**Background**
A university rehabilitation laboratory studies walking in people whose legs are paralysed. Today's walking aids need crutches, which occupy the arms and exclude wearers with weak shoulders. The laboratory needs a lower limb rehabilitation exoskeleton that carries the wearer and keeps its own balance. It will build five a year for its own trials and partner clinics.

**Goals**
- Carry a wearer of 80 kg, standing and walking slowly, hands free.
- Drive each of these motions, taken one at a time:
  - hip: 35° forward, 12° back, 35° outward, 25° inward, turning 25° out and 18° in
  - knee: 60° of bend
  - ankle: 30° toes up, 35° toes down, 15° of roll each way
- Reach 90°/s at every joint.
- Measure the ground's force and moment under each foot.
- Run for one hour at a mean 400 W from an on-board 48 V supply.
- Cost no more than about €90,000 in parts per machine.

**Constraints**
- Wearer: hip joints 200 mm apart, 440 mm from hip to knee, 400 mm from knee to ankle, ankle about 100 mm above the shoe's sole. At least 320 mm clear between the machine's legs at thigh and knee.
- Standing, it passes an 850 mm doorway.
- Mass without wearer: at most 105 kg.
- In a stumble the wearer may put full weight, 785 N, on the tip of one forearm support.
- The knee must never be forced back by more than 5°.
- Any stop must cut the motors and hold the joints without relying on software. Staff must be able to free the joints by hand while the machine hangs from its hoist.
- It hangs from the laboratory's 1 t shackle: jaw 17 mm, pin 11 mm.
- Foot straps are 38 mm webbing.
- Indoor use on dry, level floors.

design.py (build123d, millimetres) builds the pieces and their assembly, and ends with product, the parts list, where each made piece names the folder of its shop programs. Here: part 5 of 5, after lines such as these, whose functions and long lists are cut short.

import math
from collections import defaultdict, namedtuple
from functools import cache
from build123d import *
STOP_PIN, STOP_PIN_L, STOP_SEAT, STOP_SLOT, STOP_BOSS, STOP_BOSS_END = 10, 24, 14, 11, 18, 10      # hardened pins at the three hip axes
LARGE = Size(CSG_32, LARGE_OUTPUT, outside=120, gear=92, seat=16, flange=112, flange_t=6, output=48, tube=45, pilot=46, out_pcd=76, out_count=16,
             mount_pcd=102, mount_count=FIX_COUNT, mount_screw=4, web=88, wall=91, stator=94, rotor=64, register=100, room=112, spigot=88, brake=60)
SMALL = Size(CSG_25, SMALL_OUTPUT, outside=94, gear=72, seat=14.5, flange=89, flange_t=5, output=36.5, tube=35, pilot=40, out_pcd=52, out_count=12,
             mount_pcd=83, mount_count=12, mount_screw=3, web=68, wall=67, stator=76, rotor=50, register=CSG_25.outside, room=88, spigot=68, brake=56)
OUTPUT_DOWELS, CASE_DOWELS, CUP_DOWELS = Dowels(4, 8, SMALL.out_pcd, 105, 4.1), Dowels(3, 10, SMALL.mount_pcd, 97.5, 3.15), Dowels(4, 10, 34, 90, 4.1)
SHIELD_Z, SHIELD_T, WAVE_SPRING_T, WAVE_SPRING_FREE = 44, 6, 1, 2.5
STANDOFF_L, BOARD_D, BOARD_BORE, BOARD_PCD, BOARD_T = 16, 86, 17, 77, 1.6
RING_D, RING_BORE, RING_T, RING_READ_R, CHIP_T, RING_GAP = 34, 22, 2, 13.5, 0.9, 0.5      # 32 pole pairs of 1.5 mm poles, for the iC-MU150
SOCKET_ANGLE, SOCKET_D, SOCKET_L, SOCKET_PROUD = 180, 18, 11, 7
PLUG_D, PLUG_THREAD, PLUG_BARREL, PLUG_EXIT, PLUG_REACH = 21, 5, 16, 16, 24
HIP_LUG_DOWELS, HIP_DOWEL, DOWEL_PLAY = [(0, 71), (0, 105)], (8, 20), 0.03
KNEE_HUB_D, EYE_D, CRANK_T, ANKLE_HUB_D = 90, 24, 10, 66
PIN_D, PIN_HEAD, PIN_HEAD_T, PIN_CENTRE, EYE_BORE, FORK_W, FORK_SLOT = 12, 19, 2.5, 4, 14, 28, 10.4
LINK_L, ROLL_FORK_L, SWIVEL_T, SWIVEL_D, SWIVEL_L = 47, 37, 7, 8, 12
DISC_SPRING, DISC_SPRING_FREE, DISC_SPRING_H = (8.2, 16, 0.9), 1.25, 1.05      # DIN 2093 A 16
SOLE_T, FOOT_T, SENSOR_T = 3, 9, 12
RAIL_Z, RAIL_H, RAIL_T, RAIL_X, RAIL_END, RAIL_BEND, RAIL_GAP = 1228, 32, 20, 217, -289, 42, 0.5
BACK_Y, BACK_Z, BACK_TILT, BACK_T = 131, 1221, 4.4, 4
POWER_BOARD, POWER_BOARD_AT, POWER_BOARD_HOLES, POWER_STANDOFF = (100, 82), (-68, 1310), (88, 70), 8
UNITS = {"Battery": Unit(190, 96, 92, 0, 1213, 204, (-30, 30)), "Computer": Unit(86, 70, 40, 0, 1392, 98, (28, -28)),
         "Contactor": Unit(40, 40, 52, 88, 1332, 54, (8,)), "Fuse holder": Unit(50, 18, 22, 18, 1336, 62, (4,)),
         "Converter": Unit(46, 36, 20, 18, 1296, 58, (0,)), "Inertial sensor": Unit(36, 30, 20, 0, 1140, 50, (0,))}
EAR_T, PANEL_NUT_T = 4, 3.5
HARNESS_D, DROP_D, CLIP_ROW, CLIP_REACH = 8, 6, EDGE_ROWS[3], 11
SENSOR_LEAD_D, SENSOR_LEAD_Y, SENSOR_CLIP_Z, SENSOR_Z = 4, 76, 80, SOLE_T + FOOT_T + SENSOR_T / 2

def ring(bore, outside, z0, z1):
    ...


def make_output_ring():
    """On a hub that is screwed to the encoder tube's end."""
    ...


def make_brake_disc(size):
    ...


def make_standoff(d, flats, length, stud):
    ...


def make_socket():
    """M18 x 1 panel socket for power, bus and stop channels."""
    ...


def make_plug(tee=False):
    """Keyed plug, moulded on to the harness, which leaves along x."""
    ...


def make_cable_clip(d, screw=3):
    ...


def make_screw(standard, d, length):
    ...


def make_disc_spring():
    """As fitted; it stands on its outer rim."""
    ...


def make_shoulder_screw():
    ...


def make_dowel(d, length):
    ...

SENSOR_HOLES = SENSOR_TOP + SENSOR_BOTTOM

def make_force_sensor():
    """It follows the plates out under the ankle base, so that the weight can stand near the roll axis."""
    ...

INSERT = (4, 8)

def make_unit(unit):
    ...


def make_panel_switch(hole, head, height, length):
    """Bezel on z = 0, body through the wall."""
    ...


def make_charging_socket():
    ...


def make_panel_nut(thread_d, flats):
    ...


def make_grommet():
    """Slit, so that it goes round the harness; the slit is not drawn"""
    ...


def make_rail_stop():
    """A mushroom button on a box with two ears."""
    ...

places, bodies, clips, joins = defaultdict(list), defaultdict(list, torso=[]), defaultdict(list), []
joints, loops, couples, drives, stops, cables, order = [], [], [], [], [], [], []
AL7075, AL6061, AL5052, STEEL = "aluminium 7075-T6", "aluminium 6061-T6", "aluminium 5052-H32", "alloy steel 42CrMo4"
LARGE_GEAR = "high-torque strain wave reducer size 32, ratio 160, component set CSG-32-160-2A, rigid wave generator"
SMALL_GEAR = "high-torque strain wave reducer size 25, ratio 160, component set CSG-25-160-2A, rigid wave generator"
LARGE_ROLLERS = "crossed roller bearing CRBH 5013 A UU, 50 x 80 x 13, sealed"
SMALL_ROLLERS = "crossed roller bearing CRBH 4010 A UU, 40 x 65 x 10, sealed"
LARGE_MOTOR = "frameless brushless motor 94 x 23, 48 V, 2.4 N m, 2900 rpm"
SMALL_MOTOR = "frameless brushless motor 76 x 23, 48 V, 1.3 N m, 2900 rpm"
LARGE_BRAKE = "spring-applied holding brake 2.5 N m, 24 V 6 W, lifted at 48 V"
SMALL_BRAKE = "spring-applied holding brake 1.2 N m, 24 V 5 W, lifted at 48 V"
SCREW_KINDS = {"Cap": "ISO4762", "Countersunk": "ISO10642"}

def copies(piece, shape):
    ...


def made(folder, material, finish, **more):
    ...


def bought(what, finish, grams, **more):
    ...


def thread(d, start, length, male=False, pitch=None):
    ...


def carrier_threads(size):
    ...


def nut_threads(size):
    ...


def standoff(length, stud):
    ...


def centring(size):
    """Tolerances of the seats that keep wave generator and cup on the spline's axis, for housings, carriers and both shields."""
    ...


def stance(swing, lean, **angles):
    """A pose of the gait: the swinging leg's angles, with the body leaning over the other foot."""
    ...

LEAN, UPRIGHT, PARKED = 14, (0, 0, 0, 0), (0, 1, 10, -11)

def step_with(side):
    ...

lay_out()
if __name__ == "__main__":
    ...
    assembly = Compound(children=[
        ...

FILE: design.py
        *copies("Small brake disc", make_brake_disc(SMALL)),  # Small brake disc
        *copies("Rotor encoder ring", ring(RING_BORE, RING_D, 0, RING_T)),  # Rotor encoder ring
        *copies("Output encoder ring", make_output_ring()),  # Output encoder ring
        *copies("Driver standoff", make_standoff(3, 5, STANDOFF_L, 6)),  # Driver standoff
        *copies("Power standoff", make_standoff(3, 5, POWER_STANDOFF, 6)),  # Power standoff
        *copies("Harness socket", make_socket()),  # Harness socket
        *copies("Harness tee", make_plug(tee=True)),  # Harness tee
        *copies("Harness plug", make_plug()),  # Harness plug
        *copies("Sensor lead clip", make_cable_clip(SENSOR_LEAD_D)),  # Sensor lead clip
        *copies("Cable clip", make_cable_clip(HARNESS_D)),  # Cable clip
        *copies("Cable clip M4", make_cable_clip(HARNESS_D, 4)),  # Cable clip M4
        *copies("Eye bush", ring(PIN_D + 0.02, EYE_BORE, -CRANK_T / 2, CRANK_T / 2)),  # Eye bush
        *copies("Disc spring", make_disc_spring()),  # Disc spring
        *copies("Swivel screw", make_shoulder_screw()),  # Swivel screw
        *copies("Case dowel", make_dowel(*CASE_DOWELS[:2])),  # Case dowel
        *copies("Output dowel", make_dowel(*OUTPUT_DOWELS[:2])),  # Output dowel
        *copies("Cup dowel", make_dowel(*CUP_DOWELS[:2])),  # Cup dowel
        *copies("Hip dowel", make_dowel(*HIP_DOWEL)),  # Hip dowel
        *copies("Stop pin", make_dowel(STOP_PIN, STOP_PIN_L)),  # Stop pin
        *copies("Force sensor", make_force_sensor()),  # Force sensor
        *copies("Battery", make_unit(UNITS["Battery"])),  # Battery
        *copies("Computer", make_unit(UNITS["Computer"])),  # Computer
        *copies("Contactor", make_unit(UNITS["Contactor"])),  # Contactor
        *copies("Fuse holder", make_unit(UNITS["Fuse holder"])),  # Fuse holder
        *copies("Converter", make_unit(UNITS["Converter"])),  # Converter
        *copies("Inertial sensor", make_unit(UNITS["Inertial sensor"])),  # Inertial sensor
        *copies("Stop button", make_panel_switch(22, 38, 26, 34)),  # Stop button
        *copies("Rail stop button", make_rail_stop()),  # Rail stop button
        *copies("Start button", make_panel_switch(16, 20, 9, 26)),  # Start button
        *copies("Release key", make_panel_switch(16, 20, 9, 26)),  # Release key
        *copies("Panel nut M22", make_panel_nut(22, 27)),  # Panel nut M22
        *copies("Computer switch", make_panel_switch(16, 20, 9, 26)),  # Computer switch
        *copies("Panel nut M16", make_panel_nut(16, 19)),  # Panel nut M16
        *copies("Charging socket", make_charging_socket()),  # Charging socket
        *copies("Grommet", make_grommet()),  # Grommet
        *copies("Insert M4", ring(INSERT[0], INSERT[0] + 1, -INSERT[1], 0)),  # Insert M4
        *copies("Set screw M4x12", make_screw("ISO4026", 4, 12)),  # Set screw M4x12
        *copies("Cap screw M3x5", make_screw("ISO4762", 3, 5)),  # Cap screw M3x5
        *copies("Cap screw M3x6", make_screw("ISO4762", 3, 6)),  # Cap screw M3x6
        *copies("Cap screw M3x14", make_screw("ISO4762", 3, 14)),  # Cap screw M3x14
        *copies("Cap screw M3x16", make_screw("ISO4762", 3, 16)),  # Cap screw M3x16
        *copies("Cap screw M4x8", make_screw("ISO4762", 4, 8)),  # Cap screw M4x8
        *copies("Cap screw M4x10", make_screw("ISO4762", 4, 10)),  # Cap screw M4x10
        *copies("Cap screw M4x12", make_screw("ISO4762", 4, 12)),  # Cap screw M4x12
        *copies("Cap screw M4x16", make_screw("ISO4762", 4, 16)),  # Cap screw M4x16
        *copies("Cap screw M4x20", make_screw("ISO4762", 4, 20)),  # Cap screw M4x20
        *copies("Cap screw M4x25", make_screw("ISO4762", 4, 25)),  # Cap screw M4x25
        *copies("Cap screw M5x16", make_screw("ISO4762", 5, 16)),  # Cap screw M5x16
        *copies("Cap screw M5x20", make_screw("ISO4762", 5, 20)),  # Cap screw M5x20
        *copies("Cap screw M6x16", make_screw("ISO4762", 6, 16)),  # Cap screw M6x16
        *copies("Cap screw M6x20", make_screw("ISO4762", 6, 20)),  # Cap screw M6x20
        *copies("Cap screw M6x25", make_screw("ISO4762", 6, 25)),  # Cap screw M6x25
        *copies("Cap screw M8x20", make_screw("ISO4762", 8, 20)),  # Cap screw M8x20
        *copies("Cap screw M8x25", make_screw("ISO4762", 8, 25)),  # Cap screw M8x25
        *copies("Cap screw M8x45", make_screw("ISO4762", 8, 45)),  # Cap screw M8x45
        *copies("Countersunk screw M3x8", make_screw("ISO10642", 3, 8)),  # Countersunk screw M3x8
        *copies("Countersunk screw M3x10", make_screw("ISO10642", 3, 10)),  # Countersunk screw M3x10
        *copies("Countersunk screw M3x12", make_screw("ISO10642", 3, 12)),  # Countersunk screw M3x12
        *copies("Countersunk screw M3x22", make_screw("ISO10642", 3, 22)),  # Countersunk screw M3x22
        *copies("Countersunk screw M4x12", make_screw("ISO10642", 4, 12)),  # Countersunk screw M4x12
        *copies("Countersunk screw M4x16", make_screw("ISO10642", 4, 16)),  # Countersunk screw M4x16
        *copies("Countersunk screw M4x35", make_screw("ISO10642", 4, 35)),  # Countersunk screw M4x35
        *copies("Countersunk screw M5x16", make_screw("ISO10642", 5, 16)),  # Countersunk screw M5x16
        *copies("Countersunk screw M6x20", make_screw("ISO10642", 6, 20)),  # Countersunk screw M6x20
    ])

    product = {
        "name": "Self-balancing lower limb rehabilitation exoskeleton",
        "yearly": 5,
        "pieces": {
            "Waist": made("waist", AL7075, "#a9786f anodised"),
            "Spine": made("spine", AL7075, "#7d5a78 anodised"),
            "Back rib": made("back_rib", AL6061, "#7d5a78 anodised"),
            "Back plate": made("back_plate", AL5052, "#b2b5b4 anodised"),
            "Arm rail": made("arm_rail", AL7075, "#66803f anodised"),
            "Button rail": made("button_rail", AL7075, "#66803f anodised"),
            "Rack": made("rack", AL6061, "#1f5a4c anodised"),
            "Crossbar": made("crossbar", AL6061, "#5c5c7a anodised"),
            "Handle": made("handle", "stainless steel 304", "stainless steel"),
            "Backpack": made("backpack", "PA12", "#87706a paint"),
            "Power board": made("power_board", "FR4", "green plastic"),
            "Guard": made("guard", "acetal (POM)", "black plastic"),
            "Large housing": made("large_housing", AL7075, "#dba8a2 anodised"),
            "Left hip housing": made("left_hip_housing", AL7075, "#dba8a2 anodised"),

            "Right hip housing": made("right_hip_housing", AL7075, "#dba8a2 anodised"),
            "Roll housing": made("roll_housing", AL7075, "#dba8a2 anodised"),
            "Left rotation housing": made("left_rotation_housing", AL7075, "#dba8a2 anodised"),
            "Right rotation housing": made("right_rotation_housing", AL7075, "#dba8a2 anodised"),
            "Left pitch housing": made("left_pitch_housing", AL7075, "#dba8a2 anodised"),
            "Right pitch housing": made("right_pitch_housing", AL7075, "#dba8a2 anodised"),
            "Large front shield": made("large_front_shield", AL6061, "aluminium"),
            "Small front shield": made("small_front_shield", AL6061, "aluminium"),
            "Large shield": made("large_shield", AL6061, "aluminium"),
            "Small shield": made("small_shield", AL6061, "aluminium"),
            "Bearing retainer": made("bearing_retainer", STEEL, "blackened steel"),
            "Bearing spacer": made("bearing_spacer", STEEL, "blackened steel"),
            "Large cover": made("large_cover", AL7075, "#dba8a2 anodised"),
            "Small cover": made("small_cover", AL7075, "#dba8a2 anodised"),
            "Hip cover": made("hip_cover", AL7075, "#dba8a2 anodised"),
            "Rotation cover": made("rotation_cover", AL7075, "#dba8a2 anodised"),
            "Rotor shaft": made("rotor_shaft", STEEL, "steel"),
            "Tube flange": made("tube_flange", AL6061, "#5f8270 anodised"),
            "Large encoder tube": made("large_encoder_tube", AL6061, "aluminium"),
            "Small encoder tube": made("small_encoder_tube", AL6061, "aluminium"),
            "Stub axle": made("stub_axle", STEEL, "blackened steel"),
            "Hip axle": made("hip_axle", AL7075, "#3a3a3a anodised"),
            "Large carrier": made("large_carrier", AL7075, "#8c8c90 anodised", threads=carrier_threads(LARGE)),
            "Small carrier": made("small_carrier", STEEL, "blackened steel", threads=carrier_threads(SMALL)),
            "Large ring nut": made("large_ring_nut", STEEL, "blackened steel", threads=nut_threads(LARGE)),
            "Small ring nut": made("small_ring_nut", STEEL, "blackened steel", threads=nut_threads(SMALL)),
            "Large hub": made("large_hub", STEEL, "blackened steel"),
            "Small hub": made("small_hub", STEEL, "blackened steel"),
            "Rotation hub": made("rotation_hub", STEEL, "blackened steel"),
            "Large hub washer": made("large_hub_washer", STEEL, "blackened steel"),
            "Small hub washer": made("small_hub_washer", STEEL, "blackened steel"),
            "Large cup clamp": made("large_cup_clamp", STEEL, "blackened steel"),
            "Small cup clamp": made("small_cup_clamp", STEEL, "blackened steel"),
            "Bearing carrier": made("bearing_carrier", AL7075, "aluminium"),
            "Carrier ring": made("carrier_ring", STEEL, "blackened steel"),
            "Driver board": made("driver_board", "FR4", "green plastic"),
            "Left abduction link": made("left_abduction_link", AL7075, "#86b5ae anodised"),
            "Right abduction link": made("right_abduction_link", AL7075, "#86b5ae anodised"),
            "Hip arm": made("hip_arm", AL7075, "#b5a57a anodised"),
            "Hip strap": made("hip_strap", AL7075, "#9a9db8 anodised"),
            "Left thigh beam": made("left_thigh_beam", AL7075, "#c3a3c6 anodised"),
            "Right thigh beam": made("right_thigh_beam", AL7075, "#c3a3c6 anodised"),
            "Outer plate": made("outer_plate", AL7075, "#93c7a4 anodised"),
            "Cross plate": made("cross_plate", AL5052, "#b08a5c anodised"),
            "Knee crank": made("knee_crank", AL7075, "#12a0b4 anodised"),
            "Knee rod": made("knee_rod", AL7075, "#bcbbe6 anodised"),
            "Knee shaft": made("knee_shaft", STEEL, "blackened steel"),
            "Knee spacer": made("knee_spacer", AL7075, "aluminium"),
            "Knee retainer": made("knee_retainer", AL7075, "#c3a3c6 anodised"),
            "Link pin": made("link_pin", STEEL, "steel"),
            "Pin cap": made("pin_cap", AL6061, "#7fbfae anodised"),
            "Left shank": made("left_shank", AL7075, "#86b5ae anodised"),
            "Right shank": made("right_shank", AL7075, "#86b5ae anodised"),
            "Ankle crank": made("ankle_crank", AL7075, "#12a0b4 anodised"),
            "Pitch crank": made("pitch_crank", AL7075, "#12a0b4 anodised"),
            "Pitch rod": made("pitch_rod", AL7075, "#a3d693 anodised"),
            "Roll link": made("roll_link", AL7075, "#dba8a2 anodised"),
            "Roll fork": made("roll_fork", AL7075, "#a3d693 anodised"),
            "Swivel plate": made("swivel_plate", "phosphor bronze", "tin"),
            "Swivel collar": made("swivel_collar", STEEL, "blackened steel"),
            "Roll rod": made("roll_rod", AL7075, "#d8d8b8 anodised"),
            "Rod yoke": made("rod_yoke", AL7075, "#bf8fc6 anodised"),
            "Upper yoke": made("upper_yoke", AL7075, "#b88d75 anodised"),
            "Lower yoke": made("lower_yoke", AL7075, "#b88d75 anodised"),
            "Rod yoke bush": made("rod_yoke_bush", "phosphor bronze", "bronze"),
            "Ankle yoke bush": made("ankle_yoke_bush", "phosphor bronze", "bronze"),
            "Rod thrust washer": made("rod_thrust_washer", "phosphor bronze", "bronze"),
            "Ankle thrust washer": made("ankle_thrust_washer", "phosphor bronze", "bronze"),
            "Rod cross": made("rod_cross", STEEL, "blackened steel"),
            "Ankle cross": made("ankle_cross", STEEL, "blackened steel"),
            "Rod trunnion": made("rod_trunnion", STEEL, "steel"),
            "Ankle trunnion": made("ankle_trunnion", STEEL, "steel"),
            "Left ankle base": made("left_ankle_base", AL7075, "#aecb9f anodised"),
            "Right ankle base": made("right_ankle_base", AL7075, "#aecb9f anodised"),
            "Left upper foot plate": made("left_upper_foot_plate", AL7075, "#a394c9 anodised"),
            "Right upper foot plate": made("right_upper_foot_plate", AL7075, "#a394c9 anodised"),
            "Left lower foot plate": made("left_lower_foot_plate", AL7075, "#a394c9 anodised"),
            "Right lower foot plate": made("right_lower_foot_plate", AL7075, "#a394c9 anodised"),
            "Sole": made("sole", "rubber NBR", "black rubber"),
            "Heel tab": made("heel_tab", AL6061, "#151515 anodised"),
            "Large circular spline": bought(LARGE_GEAR, "steel", 460),
            "Large flexspline": bought(LARGE_GEAR, "steel", 100),
            "Large wave generator": bought(LARGE_GEAR, "steel", 360),
            "Large output bearing outer ring": bought(LARGE_ROLLERS, "steel", 160),
            "Large output bearing inner ring": bought(LARGE_ROLLERS, "steel", 130),
            "Large stator": bought(LARGE_MOTOR, "copper", 480),
            "Large rotor": bought(LARGE_MOTOR, "steel", 150),
            "Small circular spline": bought(SMALL_GEAR, "steel", 185),
            "Small flexspline": bought(SMALL_GEAR, "steel", 55),
            "Small wave generator": bought(SMALL_GEAR, "steel", 200),
            "Small output bearing outer ring": bought(SMALL_ROLLERS, "steel", 85),
            "Small output bearing inner ring": bought(SMALL_ROLLERS, "steel", 65),
            "Bare circular spline": bought(SMALL_GEAR, "steel", 185),
            "Bare flexspline": bought(SMALL_GEAR, "steel", 55),
            "Bare wave generator": bought(SMALL_GEAR, "steel", 200),
            "Small stator": bought(SMALL_MOTOR, "copper", 330),
            "Small rotor": bought(SMALL_MOTOR, "steel", 70),
            "Rotor bearing outer ring": {"bought": "BEARING 6805"},
            "Rotor bearing inner ring": {"bought": "BEARING 6805"},
            "Support bearing outer ring": bought("ball bearing 6809, 45 x 58 x 7, sealed", "steel", 25),
            "Support bearing inner ring": bought("ball bearing 6809, 45 x 58 x 7, sealed", "steel", 15),
            "Hip bearing outer ring": bought("crossed roller bearing CRBS 808 V, 80 x 96 x 8, full complement, sealed", "steel", 68),
            "Hip bearing inner ring": bought("crossed roller bearing CRBS 808 V, 80 x 96 x 8, full complement, sealed", "steel", 60),
            "Rotation bearing outer ring": bought("double-row angular contact ball bearing 3812, 60 x 78 x 14, sealed", "steel", 85),
            "Rotation bearing inner ring": bought("double-row angular contact ball bearing 3812, 60 x 78 x 14, sealed", "steel", 55),
            "Knee bearing outer ring": bought("crossed roller bearing RB4010, 40 x 65 x 10, sealed", "steel", 90),
            "Knee bearing inner ring": bought("crossed roller bearing RB4010, 40 x 65 x 10, sealed", "steel", 70),
            "Strap bearing outer ring": bought("ball bearing 6908, 40 x 62 x 12, sealed", "steel", 65),
            "Strap bearing inner ring": bought("ball bearing 6908, 40 x 62 x 12, sealed", "steel", 45),
            "Tube bearing outer ring": bought("ball bearing 6701, 12 x 18 x 4, sealed", "steel", 2),
            "Tube bearing inner ring": bought("ball bearing 6701, 12 x 18 x 4, sealed", "steel", 1.2),
            "Shaft seal": bought("lip seal 24 x 32 x 4", "black rubber", 2, material="rubber NBR"),
            "Wave spring": bought(f"bearing preload wave washer for a 37 mm seat, free height {WAVE_SPRING_FREE}, 100 N as fitted", "steel", 1),
            "Large brake": bought(LARGE_BRAKE, "blackened steel", 160),
            "Large brake disc": bought(LARGE_BRAKE, "steel", 20),
            "Small brake": bought(SMALL_BRAKE, "blackened steel", 125),
            "Small brake disc": bought(SMALL_BRAKE, "steel", 18),
            "Rotor encoder ring": bought("magnetic nonius encoder ring 34 mm, 32 pole pairs of 1.5 mm poles, 19 bit", "black plastic", 7, material="steel"),
            "Output encoder ring": bought("magnetic nonius absolute encoder ring 34 mm on a hub, 32 pole pairs of 1.5 mm poles, 19 bit", "black plastic", 14, material="steel"),
            "Driver standoff": standoff(STANDOFF_L, 6),
            "Power standoff": standoff(POWER_STANDOFF, 6),
            "Harness socket": bought("M18 hybrid panel socket, 2 power contacts 35 A with leads of 2.5 mm2, 5 signal contacts", "nickel", 14, material="brass",
                                     threads=[thread(SOCKET_D, (0, 0, 0), SOCKET_PROUD - SOCKET_L, True, 1), thread(SOCKET_D, (0, 0, SOCKET_PROUD), -PLUG_THREAD - 0.5, True, 1)]),
            "Harness tee": bought("M18 hybrid tee plug, keyed, 35 A, moulded on to the trunk", "black plastic", 30, material="PA6", threads=[thread(SOCKET_D, (0, 0, 0), -PLUG_THREAD, pitch=1)]),
            "Harness plug": bought("M18 hybrid elbow plug, keyed, 35 A", "black plastic", 24, material="PA6", threads=[thread(SOCKET_D, (0, 0, 0), -PLUG_THREAD, pitch=1)]),
            "Sensor lead clip": bought("P-clip for a 4 mm cable", "black plastic", 0.2, material="PA6"),
            "Cable clip": bought("P-clip for an 8 mm cable", "black plastic", 0.4, material="PA6"),
            "Cable clip M4": bought("P-clip for an 8 mm cable, with a hole for M4", "black plastic", 0.4, material="PA6"),
            "Eye bush": bought("PTFE-lined wrapped bush 12 x 14 x 10, ISO 3547", "bronze", 3),
            "Disc spring": bought(f"disc spring DIN 2093 A 16, 16 x 8.2 x 0.9, free height {DISC_SPRING_FREE}", "blackened steel", 1),
            "Swivel screw": bought(f"shoulder screw ISO 7379 {SWIVEL_D} x {SWIVEL_L}, M6, with thread lock", "blackened steel", 12, threads=[thread(6, (0, 0, -SWIVEL_L), -11, True)]),
            "Case dowel": bought("hardened dowel pin ISO 8734 3 m6 x 10", "steel", 0.6),
            "Output dowel": bought("hardened dowel pin ISO 8734 4 m6 x 8", "steel", 0.8),
            "Cup dowel": bought("hardened dowel pin ISO 8734 4 m6 x 10", "steel", 1),
            "Hip dowel": bought("hardened dowel pin ISO 8734 8 m6 x 20", "steel", 8),
            "Stop pin": bought("hardened dowel pin ISO 8734 10 m6 x 24", "steel", 15),
            "Force sensor": bought("flat six-axis force sensor for soles, 2.6 kN, CAN, 48 V, lead fused at its plug", "#4a3d30 anodised", 850, material=AL7075,
                                   threads=[thread(5, (x, y, SENSOR_T / 2), -SENSOR_T) for x, y in SENSOR_HOLES]),
            "Battery": bought("lithium-ion battery pack in a closed case, 48 V 10 Ah, 50 A, with protection board, thermistor and fused charging lead", "black plastic", 2700, material="ABS"),
            "Computer": bought("fanless real-time computer 12 V 25 W with two CAN ports, two opto inputs and a watchdog contact", "dark grey paint", 320, material="aluminium"),
            "Contactor": bought("DC contactor 100 A with precharge, mirror contact and coil diode, coil 48 V", "black plastic", 190, material="ABS"),
            "Fuse holder": bought("two-way fuse holder with MIDI fuse 50 A and blade fuse 3 A, 58 V", "black plastic", 40, material="ABS"),
            "Converter": bought("DC-DC converter 48 V to 12 V 60 W, fused", "aluminium", 70, material="aluminium"),
            "Inertial sensor": bought("nine-axis inertial sensor, USB", "orange paint", 30, material="aluminium"),
            "Stop button": bought("emergency stop button 22 mm, latching, two break contacts", "red plastic", 45, material="PA6",
                                  threads=[thread(22, (0, 0, 0), -14, True, 1)]),
            "Rail stop button": bought("emergency stop button 16 mm in a box, latching, two break contacts", "red plastic", 50, material="PA6"),
            "Start button": bought("push button 16 mm, two changeover contacts, 48 V 1 A", "green plastic", 12, material="PA6", threads=[thread(16, (0, 0, 0), -12, True, 1)]),
            "Release key": bought("key switch 16 mm, two positions, one changeover contact, 48 V 1 A", "nickel", 20, material="brass", threads=[thread(16, (0, 0, 0), -12, True, 1)]),
            "Panel nut M22": bought("panel nut M22 x 1", "nickel", 7, material="brass", threads=[thread(22, (0, 0, 0), PANEL_NUT_T, pitch=1)]),
            "Computer switch": bought("latching push switch 16 mm, 48 V 3 A", "black plastic", 12, material="PA6", threads=[thread(16, (0, 0, 0), -12, True, 1)]),
            "Panel nut M16": bought("panel nut M16 x 1", "nickel", 3, material="brass", threads=[thread(16, (0, 0, 0), PANEL_NUT_T, pitch=1)]),
            "Charging socket": bought("keyed two-pole panel socket 16 mm with recessed contacts, 60 V 5 A", "nickel", 10, material="brass",
                                      threads=[thread(16, (0, 0, 0), -10, True, 1)]),
            "Grommet": bought("slit cable grommet for a 14 mm hole", "black rubber", 1, material="rubber EPDM"),
            "Insert M4": {"bought": "INSERT M4x8"},
            "Set screw M4x12": {"bought": "ISO4026 M4x12"},
            **{name: {"bought": f"{SCREW_KINDS[name.split()[0]]} {name.split()[-1]}"} for name in places if name.split()[0] in SCREW_KINDS},
        },
        "bodies": dict(bodies), "joins": joins, "joints": joints, "loops": loops, "couples": couples, "drives": drives, "stops": stops,
        "cables": cables, "order": order, "balances": True,
        # The wearer is taken as hanging wholly in the harness; webbing and cuffs are fitted to each wearer and left off
        "tools": [{"on": "Back plate-1", "at": [0, BACK_Y - BACK_T, BACK_Z], "payload_kg": 80}],
        "carries": [{"on": ["Left upper foot plate-1", "Right upper foot plate-1"], "newtons": 785}, {"on": ["Arm rail-1", "Button rail-1"], "newtons": 785}],
        "show": [*step_with(1), *step_with(-1), {"move": stance(1, 0, swinging=UPRIGHT, standing=UPRIGHT), "seconds": 1}],
        "tolerances": centring(LARGE) | centring(SMALL),
        "spec": {"grams": 84766, "volts": 48, "watts": 400, "run_hours": 1,
                 "loads": [{"on": "Arm rail-1", "newtons": 785, "way": [0, 0, -1], "at": [RAIL_X, RAIL_END + 10, RAIL_Z + RAIL_H / 2]}]},      # a stumble
    }
